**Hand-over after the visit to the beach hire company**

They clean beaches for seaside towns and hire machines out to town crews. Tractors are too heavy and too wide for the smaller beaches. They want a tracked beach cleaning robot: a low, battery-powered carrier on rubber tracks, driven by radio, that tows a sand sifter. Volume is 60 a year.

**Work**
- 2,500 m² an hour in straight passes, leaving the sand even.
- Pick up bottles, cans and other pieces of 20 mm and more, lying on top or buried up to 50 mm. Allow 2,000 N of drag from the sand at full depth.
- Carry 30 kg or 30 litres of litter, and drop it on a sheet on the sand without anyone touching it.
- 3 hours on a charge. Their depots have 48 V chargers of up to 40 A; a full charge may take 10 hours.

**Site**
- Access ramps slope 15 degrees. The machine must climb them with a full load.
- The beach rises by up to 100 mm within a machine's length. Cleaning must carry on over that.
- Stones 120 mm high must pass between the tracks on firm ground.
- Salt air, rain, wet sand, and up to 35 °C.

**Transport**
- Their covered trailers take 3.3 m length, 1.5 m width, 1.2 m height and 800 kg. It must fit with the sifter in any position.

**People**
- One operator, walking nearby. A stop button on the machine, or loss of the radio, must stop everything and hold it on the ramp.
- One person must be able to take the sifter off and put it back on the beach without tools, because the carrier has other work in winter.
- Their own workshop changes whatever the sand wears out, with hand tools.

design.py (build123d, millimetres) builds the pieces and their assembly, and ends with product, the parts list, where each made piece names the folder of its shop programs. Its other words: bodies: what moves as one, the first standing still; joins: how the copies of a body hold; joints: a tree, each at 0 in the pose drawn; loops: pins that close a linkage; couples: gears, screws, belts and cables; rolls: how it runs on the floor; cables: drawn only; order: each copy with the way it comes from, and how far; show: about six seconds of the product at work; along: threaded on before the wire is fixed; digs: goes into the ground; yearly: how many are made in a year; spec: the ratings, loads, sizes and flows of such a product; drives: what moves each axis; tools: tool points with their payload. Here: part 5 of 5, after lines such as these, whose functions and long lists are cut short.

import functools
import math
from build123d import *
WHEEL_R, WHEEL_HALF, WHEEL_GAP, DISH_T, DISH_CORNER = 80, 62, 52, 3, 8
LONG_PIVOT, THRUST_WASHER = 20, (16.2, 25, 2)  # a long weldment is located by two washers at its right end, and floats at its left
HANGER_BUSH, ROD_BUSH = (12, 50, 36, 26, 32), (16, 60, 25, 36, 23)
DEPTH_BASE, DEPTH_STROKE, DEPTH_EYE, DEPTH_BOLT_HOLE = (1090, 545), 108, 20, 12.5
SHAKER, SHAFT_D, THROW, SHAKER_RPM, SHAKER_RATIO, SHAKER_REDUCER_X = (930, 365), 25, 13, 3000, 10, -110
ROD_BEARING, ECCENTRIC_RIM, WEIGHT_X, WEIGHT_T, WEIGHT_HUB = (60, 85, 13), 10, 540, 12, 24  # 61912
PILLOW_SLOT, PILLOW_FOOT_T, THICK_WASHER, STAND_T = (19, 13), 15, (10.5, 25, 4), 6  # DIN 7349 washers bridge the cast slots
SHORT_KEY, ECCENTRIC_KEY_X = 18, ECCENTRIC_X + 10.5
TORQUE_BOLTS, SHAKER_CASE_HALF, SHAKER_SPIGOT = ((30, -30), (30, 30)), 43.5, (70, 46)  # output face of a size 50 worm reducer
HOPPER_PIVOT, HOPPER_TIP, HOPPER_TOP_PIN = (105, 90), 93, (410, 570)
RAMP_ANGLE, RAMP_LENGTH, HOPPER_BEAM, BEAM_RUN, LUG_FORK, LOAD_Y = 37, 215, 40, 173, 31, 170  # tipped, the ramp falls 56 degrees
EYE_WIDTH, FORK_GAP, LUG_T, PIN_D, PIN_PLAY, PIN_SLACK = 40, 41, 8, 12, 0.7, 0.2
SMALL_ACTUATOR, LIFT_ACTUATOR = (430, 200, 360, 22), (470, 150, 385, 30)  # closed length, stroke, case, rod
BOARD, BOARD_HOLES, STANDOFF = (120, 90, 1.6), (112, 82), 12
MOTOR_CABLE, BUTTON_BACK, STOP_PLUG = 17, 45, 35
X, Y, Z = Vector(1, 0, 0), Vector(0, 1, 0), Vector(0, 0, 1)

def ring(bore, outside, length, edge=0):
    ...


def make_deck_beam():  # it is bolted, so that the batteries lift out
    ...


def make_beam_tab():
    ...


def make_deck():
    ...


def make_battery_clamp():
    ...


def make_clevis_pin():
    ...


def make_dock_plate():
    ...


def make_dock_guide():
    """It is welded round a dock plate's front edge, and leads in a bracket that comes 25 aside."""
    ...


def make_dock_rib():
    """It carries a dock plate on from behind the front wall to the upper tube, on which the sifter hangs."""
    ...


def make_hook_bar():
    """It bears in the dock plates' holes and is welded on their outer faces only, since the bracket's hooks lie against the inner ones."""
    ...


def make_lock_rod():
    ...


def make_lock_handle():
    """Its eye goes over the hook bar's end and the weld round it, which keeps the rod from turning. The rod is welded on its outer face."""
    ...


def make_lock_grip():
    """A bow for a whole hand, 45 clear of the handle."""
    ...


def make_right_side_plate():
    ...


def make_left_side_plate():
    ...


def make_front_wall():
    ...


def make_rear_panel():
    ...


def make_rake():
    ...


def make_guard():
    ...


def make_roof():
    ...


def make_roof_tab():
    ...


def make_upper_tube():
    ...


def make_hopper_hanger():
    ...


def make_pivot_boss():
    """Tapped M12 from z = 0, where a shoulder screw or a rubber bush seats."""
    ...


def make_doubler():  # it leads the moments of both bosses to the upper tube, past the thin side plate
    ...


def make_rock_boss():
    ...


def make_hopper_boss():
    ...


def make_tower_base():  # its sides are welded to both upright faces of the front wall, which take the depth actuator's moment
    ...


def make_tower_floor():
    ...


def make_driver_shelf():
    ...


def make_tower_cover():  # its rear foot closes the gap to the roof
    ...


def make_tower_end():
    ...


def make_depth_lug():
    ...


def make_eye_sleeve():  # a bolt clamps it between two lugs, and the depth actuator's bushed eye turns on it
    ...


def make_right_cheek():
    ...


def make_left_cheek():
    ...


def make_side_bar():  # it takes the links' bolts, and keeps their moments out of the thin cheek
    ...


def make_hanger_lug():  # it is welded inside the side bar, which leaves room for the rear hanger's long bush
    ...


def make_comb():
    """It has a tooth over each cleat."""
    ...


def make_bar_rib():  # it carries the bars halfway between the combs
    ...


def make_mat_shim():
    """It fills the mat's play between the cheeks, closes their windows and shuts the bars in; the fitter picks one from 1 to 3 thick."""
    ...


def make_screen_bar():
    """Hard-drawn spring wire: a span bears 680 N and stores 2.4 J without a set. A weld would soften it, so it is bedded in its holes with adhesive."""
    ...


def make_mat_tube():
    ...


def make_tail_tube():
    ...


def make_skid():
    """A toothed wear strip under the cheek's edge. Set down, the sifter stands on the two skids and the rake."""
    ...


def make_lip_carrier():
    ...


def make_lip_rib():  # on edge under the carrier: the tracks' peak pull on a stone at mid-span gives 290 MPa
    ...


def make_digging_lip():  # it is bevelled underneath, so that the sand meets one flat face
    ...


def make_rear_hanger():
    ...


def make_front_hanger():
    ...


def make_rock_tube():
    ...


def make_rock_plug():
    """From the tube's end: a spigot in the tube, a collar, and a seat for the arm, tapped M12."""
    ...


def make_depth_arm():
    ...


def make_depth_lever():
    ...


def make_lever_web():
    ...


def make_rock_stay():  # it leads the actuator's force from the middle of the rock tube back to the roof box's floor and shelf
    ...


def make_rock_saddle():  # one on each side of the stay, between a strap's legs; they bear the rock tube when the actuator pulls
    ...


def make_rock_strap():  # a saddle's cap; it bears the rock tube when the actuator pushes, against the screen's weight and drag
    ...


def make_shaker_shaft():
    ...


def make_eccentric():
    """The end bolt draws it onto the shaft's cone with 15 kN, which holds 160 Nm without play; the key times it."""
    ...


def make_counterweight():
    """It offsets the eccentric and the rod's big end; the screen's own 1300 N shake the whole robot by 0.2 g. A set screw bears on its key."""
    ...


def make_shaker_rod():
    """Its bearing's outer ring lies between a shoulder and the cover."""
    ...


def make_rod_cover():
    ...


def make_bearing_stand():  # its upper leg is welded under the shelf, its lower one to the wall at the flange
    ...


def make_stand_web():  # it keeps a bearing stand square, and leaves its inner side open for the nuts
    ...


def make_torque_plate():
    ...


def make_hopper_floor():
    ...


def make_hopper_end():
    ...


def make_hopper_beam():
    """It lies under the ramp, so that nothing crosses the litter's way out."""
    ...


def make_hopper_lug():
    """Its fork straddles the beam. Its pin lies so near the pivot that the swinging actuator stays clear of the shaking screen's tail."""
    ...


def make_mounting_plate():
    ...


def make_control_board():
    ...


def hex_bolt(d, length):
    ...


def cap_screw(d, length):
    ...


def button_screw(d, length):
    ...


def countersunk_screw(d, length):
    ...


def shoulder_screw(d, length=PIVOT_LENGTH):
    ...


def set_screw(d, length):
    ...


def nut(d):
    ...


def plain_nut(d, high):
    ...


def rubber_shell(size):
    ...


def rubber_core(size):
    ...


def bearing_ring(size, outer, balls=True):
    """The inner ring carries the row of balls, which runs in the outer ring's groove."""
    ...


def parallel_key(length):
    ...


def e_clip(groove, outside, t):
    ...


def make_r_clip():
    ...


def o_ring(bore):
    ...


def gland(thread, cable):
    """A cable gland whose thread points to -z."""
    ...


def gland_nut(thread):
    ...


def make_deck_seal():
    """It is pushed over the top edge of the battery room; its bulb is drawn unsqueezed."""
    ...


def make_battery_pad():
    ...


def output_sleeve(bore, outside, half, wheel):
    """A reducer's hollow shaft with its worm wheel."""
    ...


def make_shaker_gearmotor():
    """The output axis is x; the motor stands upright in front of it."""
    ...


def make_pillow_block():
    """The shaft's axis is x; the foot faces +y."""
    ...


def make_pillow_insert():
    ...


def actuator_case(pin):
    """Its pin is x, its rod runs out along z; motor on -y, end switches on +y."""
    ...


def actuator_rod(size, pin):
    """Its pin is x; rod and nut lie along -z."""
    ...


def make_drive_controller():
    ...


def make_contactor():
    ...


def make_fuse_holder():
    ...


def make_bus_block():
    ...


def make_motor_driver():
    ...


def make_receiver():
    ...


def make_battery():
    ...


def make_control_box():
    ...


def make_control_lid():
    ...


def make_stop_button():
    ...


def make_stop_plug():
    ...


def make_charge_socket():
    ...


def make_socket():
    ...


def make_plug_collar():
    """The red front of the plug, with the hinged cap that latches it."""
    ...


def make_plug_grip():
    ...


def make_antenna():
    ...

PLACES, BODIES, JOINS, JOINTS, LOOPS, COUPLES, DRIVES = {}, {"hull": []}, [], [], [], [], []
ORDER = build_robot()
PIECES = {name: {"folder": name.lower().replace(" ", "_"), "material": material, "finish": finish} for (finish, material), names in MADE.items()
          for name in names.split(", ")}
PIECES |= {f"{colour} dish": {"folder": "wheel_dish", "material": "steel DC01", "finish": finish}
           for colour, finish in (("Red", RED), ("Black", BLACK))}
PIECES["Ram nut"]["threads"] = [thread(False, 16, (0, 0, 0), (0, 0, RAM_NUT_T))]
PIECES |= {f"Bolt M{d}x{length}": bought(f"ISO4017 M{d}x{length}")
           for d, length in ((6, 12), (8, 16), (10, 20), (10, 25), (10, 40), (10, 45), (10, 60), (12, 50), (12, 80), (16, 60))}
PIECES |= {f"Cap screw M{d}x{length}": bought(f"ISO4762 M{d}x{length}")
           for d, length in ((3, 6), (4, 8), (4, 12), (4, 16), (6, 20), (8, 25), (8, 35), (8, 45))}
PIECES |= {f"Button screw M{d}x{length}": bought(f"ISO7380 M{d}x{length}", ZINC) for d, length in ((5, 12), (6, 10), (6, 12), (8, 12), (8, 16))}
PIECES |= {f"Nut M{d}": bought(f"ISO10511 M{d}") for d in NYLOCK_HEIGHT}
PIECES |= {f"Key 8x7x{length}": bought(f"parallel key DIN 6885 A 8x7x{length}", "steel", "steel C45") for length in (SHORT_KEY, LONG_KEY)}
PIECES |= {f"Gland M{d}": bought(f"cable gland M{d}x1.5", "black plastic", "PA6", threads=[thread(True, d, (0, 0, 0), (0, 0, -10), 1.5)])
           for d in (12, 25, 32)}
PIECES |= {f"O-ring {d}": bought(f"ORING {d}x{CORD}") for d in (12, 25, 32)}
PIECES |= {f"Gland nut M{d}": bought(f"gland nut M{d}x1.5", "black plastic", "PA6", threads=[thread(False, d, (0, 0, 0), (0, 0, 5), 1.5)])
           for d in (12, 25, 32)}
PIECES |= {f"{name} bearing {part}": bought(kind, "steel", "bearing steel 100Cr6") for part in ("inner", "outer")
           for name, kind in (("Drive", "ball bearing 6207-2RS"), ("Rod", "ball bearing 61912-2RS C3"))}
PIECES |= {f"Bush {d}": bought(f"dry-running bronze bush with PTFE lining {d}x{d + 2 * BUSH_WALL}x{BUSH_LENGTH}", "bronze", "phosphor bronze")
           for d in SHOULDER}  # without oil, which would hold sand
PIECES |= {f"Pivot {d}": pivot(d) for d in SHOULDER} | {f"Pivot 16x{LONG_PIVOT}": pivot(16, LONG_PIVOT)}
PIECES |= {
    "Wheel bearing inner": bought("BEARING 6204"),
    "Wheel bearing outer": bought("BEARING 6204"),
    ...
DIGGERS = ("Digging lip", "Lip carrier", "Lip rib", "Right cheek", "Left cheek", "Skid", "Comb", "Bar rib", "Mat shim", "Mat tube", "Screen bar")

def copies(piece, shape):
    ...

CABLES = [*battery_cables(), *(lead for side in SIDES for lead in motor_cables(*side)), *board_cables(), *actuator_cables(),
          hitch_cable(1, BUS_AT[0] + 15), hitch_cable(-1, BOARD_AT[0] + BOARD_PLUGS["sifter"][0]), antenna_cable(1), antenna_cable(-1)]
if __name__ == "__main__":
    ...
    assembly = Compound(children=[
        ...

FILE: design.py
        *copies("Battery", make_battery()),  # Battery
        *copies("Antenna", make_antenna()),  # Antenna
        *copies("O-ring 12", o_ring(12)),  # O-ring 12
        *copies("Gland M25", gland(25, MOTOR_CABLE)),  # Gland M25
        *copies("O-ring 25", o_ring(25)),  # O-ring 25
        *copies("Gland nut M25", gland_nut(25)),  # Gland nut M25
        *copies("Gland M12", gland(12, 6)),  # Gland M12
        *copies("Gland nut M12", gland_nut(12)),  # Gland nut M12
        *copies("Gland M32", gland(32, 20)),  # Gland M32
        *copies("O-ring 32", o_ring(32)),  # O-ring 32
        *copies("Gland nut M32", gland_nut(32)),  # Gland nut M32
        *copies("Battery clamp", make_battery_clamp()),  # Battery clamp
        *copies("Battery pad", make_battery_pad()),  # Battery pad
        *copies("Deck beam", make_deck_beam()),  # Deck beam
        *copies("Beam tab", make_beam_tab()),  # Beam tab
        *copies("Button screw M8x12", button_screw(8, 12)),  # Button screw M8x12
        *copies("Charge socket", make_charge_socket()),  # Charge socket
        *copies("Cap screw M4x12", cap_screw(4, 12)),  # Cap screw M4x12
        *copies("Nut M4", nut(4)),  # Nut M4
        *copies("Mounting plate", make_mounting_plate()),  # Mounting plate
        *copies("Standoff", ring(3, 4.2, STANDOFF)),  # Standoff
        *copies("Control board", make_control_board()),  # Control board
        *copies("Cap screw M3x6", cap_screw(3, 6)),  # Cap screw M3x6
        *copies("Drive controller", make_drive_controller()),  # Drive controller
        *copies("Contactor", make_contactor()),  # Contactor
        *copies("Fuse holder", make_fuse_holder()),  # Fuse holder
        *copies("Motor driver", make_motor_driver()),  # Motor driver
        *copies("Receiver", make_receiver()),  # Receiver
        *copies("Bus block", make_bus_block()),  # Bus block
        *copies("Cap screw M4x8", cap_screw(4, 8)),  # Cap screw M4x8
        *copies("Control box", make_control_box()),  # Control box
        *copies("Cap screw M6x20", cap_screw(6, 20)),  # Cap screw M6x20
        *copies("Control lid", make_control_lid()),  # Control lid
        *copies("Cap screw M4x16", cap_screw(4, 16)),  # Cap screw M4x16
        *copies("Deck seal", make_deck_seal()),  # Deck seal
        *copies("Deck", make_deck()),  # Deck
        *copies("Stop button", make_stop_button()),  # Stop button
        *copies("Button nut", gland_nut(22)),  # Button nut
        *copies("Stop plug", make_stop_plug()),  # Stop plug
        *copies("Button screw M6x10", button_screw(6, 10)),  # Button screw M6x10
        *copies("Front wall", make_front_wall()),  # Front wall
        *copies("Upper tube", make_upper_tube()),  # Upper tube
        *copies("Hopper hanger", make_hopper_hanger()),  # Hopper hanger
        *copies("Dock rib", make_dock_rib()),  # Dock rib
        *copies("Right side plate", make_right_side_plate()),  # Right side plate
        *copies("Left side plate", make_left_side_plate()),  # Left side plate
        *copies("Rear panel", make_rear_panel()),  # Rear panel
        *copies("Dock plate", make_dock_plate()),  # Dock plate
        *copies("Dock guide", make_dock_guide()),  # Dock guide
        *copies("Hook bar", make_hook_bar()),  # Hook bar
        *copies("Tower base", make_tower_base()),  # Tower base
        *copies("Tower floor", make_tower_floor()),  # Tower floor
        *copies("Depth lug", make_depth_lug()),  # Depth lug
        *copies("Rock stay", make_rock_stay()),  # Rock stay
        *copies("Driver shelf", make_driver_shelf()),  # Driver shelf
        *copies("Bearing stand", make_bearing_stand()),  # Bearing stand
        *copies("Stand web", make_stand_web()),  # Stand web
        *copies("Torque plate", make_torque_plate()),  # Torque plate
        *copies("Doubler", make_doubler()),  # Doubler
        *copies("Pivot boss", make_pivot_boss()),  # Pivot boss
        *copies("Roof tab", make_roof_tab()),  # Roof tab
        *copies("Rock boss", make_rock_boss()),  # Rock boss
        *copies("Hopper boss", make_hopper_boss()),  # Hopper boss
        *copies("Guard", make_guard()),  # Guard
        *copies("Button screw M6x12", button_screw(6, 12)),  # Button screw M6x12
        *copies("Nut M6", nut(6)),  # Nut M6
        *copies("Actuator", actuator_case(PIN_D)),  # Actuator
        *copies("Actuator rod", actuator_rod(SMALL_ACTUATOR, PIN_D)),  # Actuator rod
        *copies("Depth actuator", actuator_case(DEPTH_EYE)),  # Depth actuator
        *copies("Depth rod", actuator_rod(SMALL_ACTUATOR, DEPTH_EYE)),  # Depth rod
        *copies("Eye sleeve", make_eye_sleeve()),  # Eye sleeve
        *copies("Bolt M12x80", hex_bolt(12, 80)),  # Bolt M12x80
        *copies("Nut M12", nut(12)),  # Nut M12
        *copies("Clevis pin", make_clevis_pin()),  # Clevis pin
        *copies("Clip 9", e_clip(9, 18.5, 1.1)),  # Clip 9
        *copies("Rock tube", make_rock_tube()),  # Rock tube
        *copies("Depth lever", make_depth_lever()),  # Depth lever
        *copies("Lever web", make_lever_web()),  # Lever web
        *copies("Rock plug", make_rock_plug()),  # Rock plug
        *copies("Depth arm", make_depth_arm()),  # Depth arm
        *copies("Front hanger", make_front_hanger()),  # Front hanger
        *copies("Rubber bush", rubber_shell(HANGER_BUSH)),  # Rubber bush
        *copies("Bush core", rubber_core(HANGER_BUSH)),  # Bush core
        *copies("Bolt M12x50", hex_bolt(12, 50)),  # Bolt M12x50
        *copies("Thrust washer", ring(*THRUST_WASHER)),  # Thrust washer
        *copies("Pivot 16x20", shoulder_screw(16, LONG_PIVOT)),  # Pivot 16x20
        *copies("Rock saddle", make_rock_saddle()),  # Rock saddle
        *copies("Rock strap", make_rock_strap()),  # Rock strap
        *copies("Bolt M10x45", hex_bolt(10, 45)),  # Bolt M10x45
        *copies("Shaker shaft", make_shaker_shaft()),  # Shaker shaft
        *copies("Shaker gearmotor", make_shaker_gearmotor()),  # Shaker gearmotor
        *copies("Shaker sleeve", output_sleeve(SHAFT_D, 40, SHAKER_SPIGOT[1], 76)),  # Shaker sleeve
        *copies("Pillow block", make_pillow_block()),  # Pillow block
        *copies("Pillow insert", make_pillow_insert()),  # Pillow insert
        *copies("Set screw", set_screw(5, 5)),  # Set screw
        *copies("Key 8x7x18", parallel_key(SHORT_KEY)),  # Key 8x7x18
        *copies("Counterweight", make_counterweight()),  # Counterweight
        *copies("Eccentric", make_eccentric()),  # Eccentric
        *copies("Rod bearing outer", bearing_ring(ROD_BEARING, outer=True)),  # Rod bearing outer
        *copies("Rod bearing inner", bearing_ring(ROD_BEARING, outer=False)),  # Rod bearing inner
        *copies("Shaker rod", make_shaker_rod()),  # Shaker rod
        *copies("Rod cover", make_rod_cover()),  # Rod cover
        *copies("Button screw M5x12", button_screw(5, 12)),  # Button screw M5x12
        *copies("Rod bush", rubber_shell(ROD_BUSH)),  # Rod bush
        *copies("Rod bush core", rubber_core(ROD_BUSH)),  # Rod bush core
        *copies("Bolt M16x60", hex_bolt(16, 60)),  # Bolt M16x60
        *copies("Thin nut M16", plain_nut(16, 8)),  # Thin nut M16
        *copies("Thick washer", ring(*THICK_WASHER)),  # Thick washer
        *copies("Bolt M10x40", hex_bolt(10, 40)),  # Bolt M10x40
        *copies("Bolt M8x16", hex_bolt(8, 16)),  # Bolt M8x16
        *copies("Comb", make_comb()),  # Comb
        *copies("Mat tube", make_mat_tube()),  # Mat tube
        *copies("Screen bar", make_screen_bar()),  # Screen bar
        *copies("Bar rib", make_bar_rib()),  # Bar rib
        *copies("Mat shim", make_mat_shim()),  # Mat shim
        *copies("Lip carrier", make_lip_carrier()),  # Lip carrier
        *copies("Lip rib", make_lip_rib()),  # Lip rib
        *copies("Right cheek", make_right_cheek()),  # Right cheek
        *copies("Left cheek", make_left_cheek()),  # Left cheek
        *copies("Tail tube", make_tail_tube()),  # Tail tube
        *copies("Side bar", make_side_bar()),  # Side bar
        *copies("Hanger lug", make_hanger_lug()),  # Hanger lug
        *copies("Digging lip", make_digging_lip()),  # Digging lip
        *copies("Lip screw", countersunk_screw(8, 16)),  # Lip screw
        *copies("Skid", make_skid()),  # Skid
        *copies("Button screw M8x16", button_screw(8, 16)),  # Button screw M8x16
        *copies("Rear hanger", make_rear_hanger()),  # Rear hanger
        *copies("Hopper floor", make_hopper_floor()),  # Hopper floor
        *copies("Hopper beam", make_hopper_beam()),  # Hopper beam
        *copies("Hopper lug", make_hopper_lug()),  # Hopper lug
        *copies("Hopper end", make_hopper_end()),  # Hopper end
        *copies("Rake", make_rake()),  # Rake
        *copies("Roof", make_roof()),  # Roof
        *copies("Bolt M6x12", hex_bolt(6, 12)),  # Bolt M6x12
        *copies("Tower cover", make_tower_cover()),  # Tower cover
        *copies("Tower end", make_tower_end()),  # Tower end
        *copies("Socket", make_socket()),  # Socket
        *copies("Lock rod", make_lock_rod()),  # Lock rod
        *copies("Lock handle", make_lock_handle()),  # Lock handle
        *copies("Lock grip", make_lock_grip()),  # Lock grip
        *copies("R-clip", make_r_clip()),  # R-clip
        *copies("Plug collar", make_plug_collar()),  # Plug collar
        *copies("Plug grip", make_plug_grip()),  # Plug grip
    ])


def scene(seconds, travel, shakes=0, **shares):
    strokes = {joint["name"]: shares.get(joint["name"], 0) * joint["range"][1] for joint in JOINTS if joint["name"] in ("depth", "lift", "hopper")}
    degrees = round(math.degrees(travel / WHEEL_R))
    return {"move": {"roll": travel, "left drive": degrees, "right drive": degrees, "shaker": 360 * shakes, **strokes}, "seconds": seconds}

# At work
#   Tracks: 10 Nm x 20 x 0.83 = 165 Nm at a cord radius of 87, or 3790 N of pull at 2.5 km/h. Digging asks 3090 N, a slope of 20 degrees 3500 N.
#     Digging, each reducer makes 220 W of heat. In its motor's draught the oil stays about 40 K over the air; from 85 C the controller cuts back.
#   Battery: at full depth the tracks take 2.9 kW, and the shaker and the rest 1 kW, so its 14.3 kWh last 3.6 hours.
#   Balance: with the sifter raised and 30 kg aboard, the centre of mass lies 150 ahead of the rear wheels, and the robot stands on 20 degrees.
#   Depth: the actuator takes the lip from 175 above the sand to 100 below. There the drag and 60 kg on the shaking screen ask 6200 of its 6800 N.
#   Screen: a stroke of 50 to 58 at 300 rpm, which points 40 to 54 degrees up and back at every depth. Square to the bed, where 0.9 g lifts litter off,
#     the nose gets 2.2 g in the shallowest cut and 1.6 g at full depth, the tail 1.7 and 1.2 g. The bed then rises 20 and 27 degrees.
#     Deeper than half, litter climbs only as the sand that follows pushes it. Round cans and bottles can roll back, so they want a shallow cut.
#     The screen's shake lifts the sifter with 1600 N, against the 2100 N that hold it on the lift's pin.
#   Shaker: 3.5 Nm x 10 x 0.86 = 30 Nm, and 72 at the peak. The drag and 60 kg ask 36 Nm to start, then 29 rms and 59 at most.
#   Rubber bushes: that load asks 4.8 of a rod's 8 kN (5.8 MPa), and 2.9 of a hanger's. A buried stone at the tracks' peak pull asks 7.4 kN at most,
#     and stalls the shaker, whose driver limits its current. The front hangers' top bushes twist most: 22 degrees at full depth, 29 when raised.
#   Hopper: 38 litres to its front edge; of litter too large for the gap of 30 there, 60 to the screen's tail and 100 heaped against the guard.
#     It tips only while the raised switch sees the lift up.
product = {
    "name": "Tracked beach cleaning robot",
    "yearly": 60,
    "pieces": PIECES,
    "bodies": BODIES,
    "joins": JOINS,
    "joints": JOINTS,
    "loops": LOOPS,
    "couples": COUPLES,
    "drives": DRIVES,
    "cables": CABLES,
    "order": ORDER,
    "tools": [{"on": "Hopper floor-1", "at": [0, LOAD_Y, HOPPER_PIVOT[1]], "payload_kg": 30}],
    "rolls": {"along": list(Y), "wheels": []},  # it runs on its tracks, so no wheel touches the ground
    "digs": [name for name in BODIES["screen"] if name.rpartition("-")[0] in DIGGERS],
    "spec": {
        "grams": 620000,
        "volts": 48,
        "run_hours": 3,
        "loads": [{"on": "Digging lip-1", "newtons": 2000, "way": list(-Y)}],  # the sand's drag at full depth
    },
    "show": [
        scene(1, travel=250, depth=0.8),
        scene(2, travel=1000, depth=0.8, shakes=4) | {"steady": True},
        scene(0.6, travel=1000, shakes=4),
        scene(1, travel=1000, shakes=4, lift=1),
        scene(0.9, travel=1000, shakes=4, lift=1, hopper=1),
        scene(0.6, travel=1000, shakes=4, lift=1),
        scene(0.8, travel=1000, shakes=4),
    ],
}
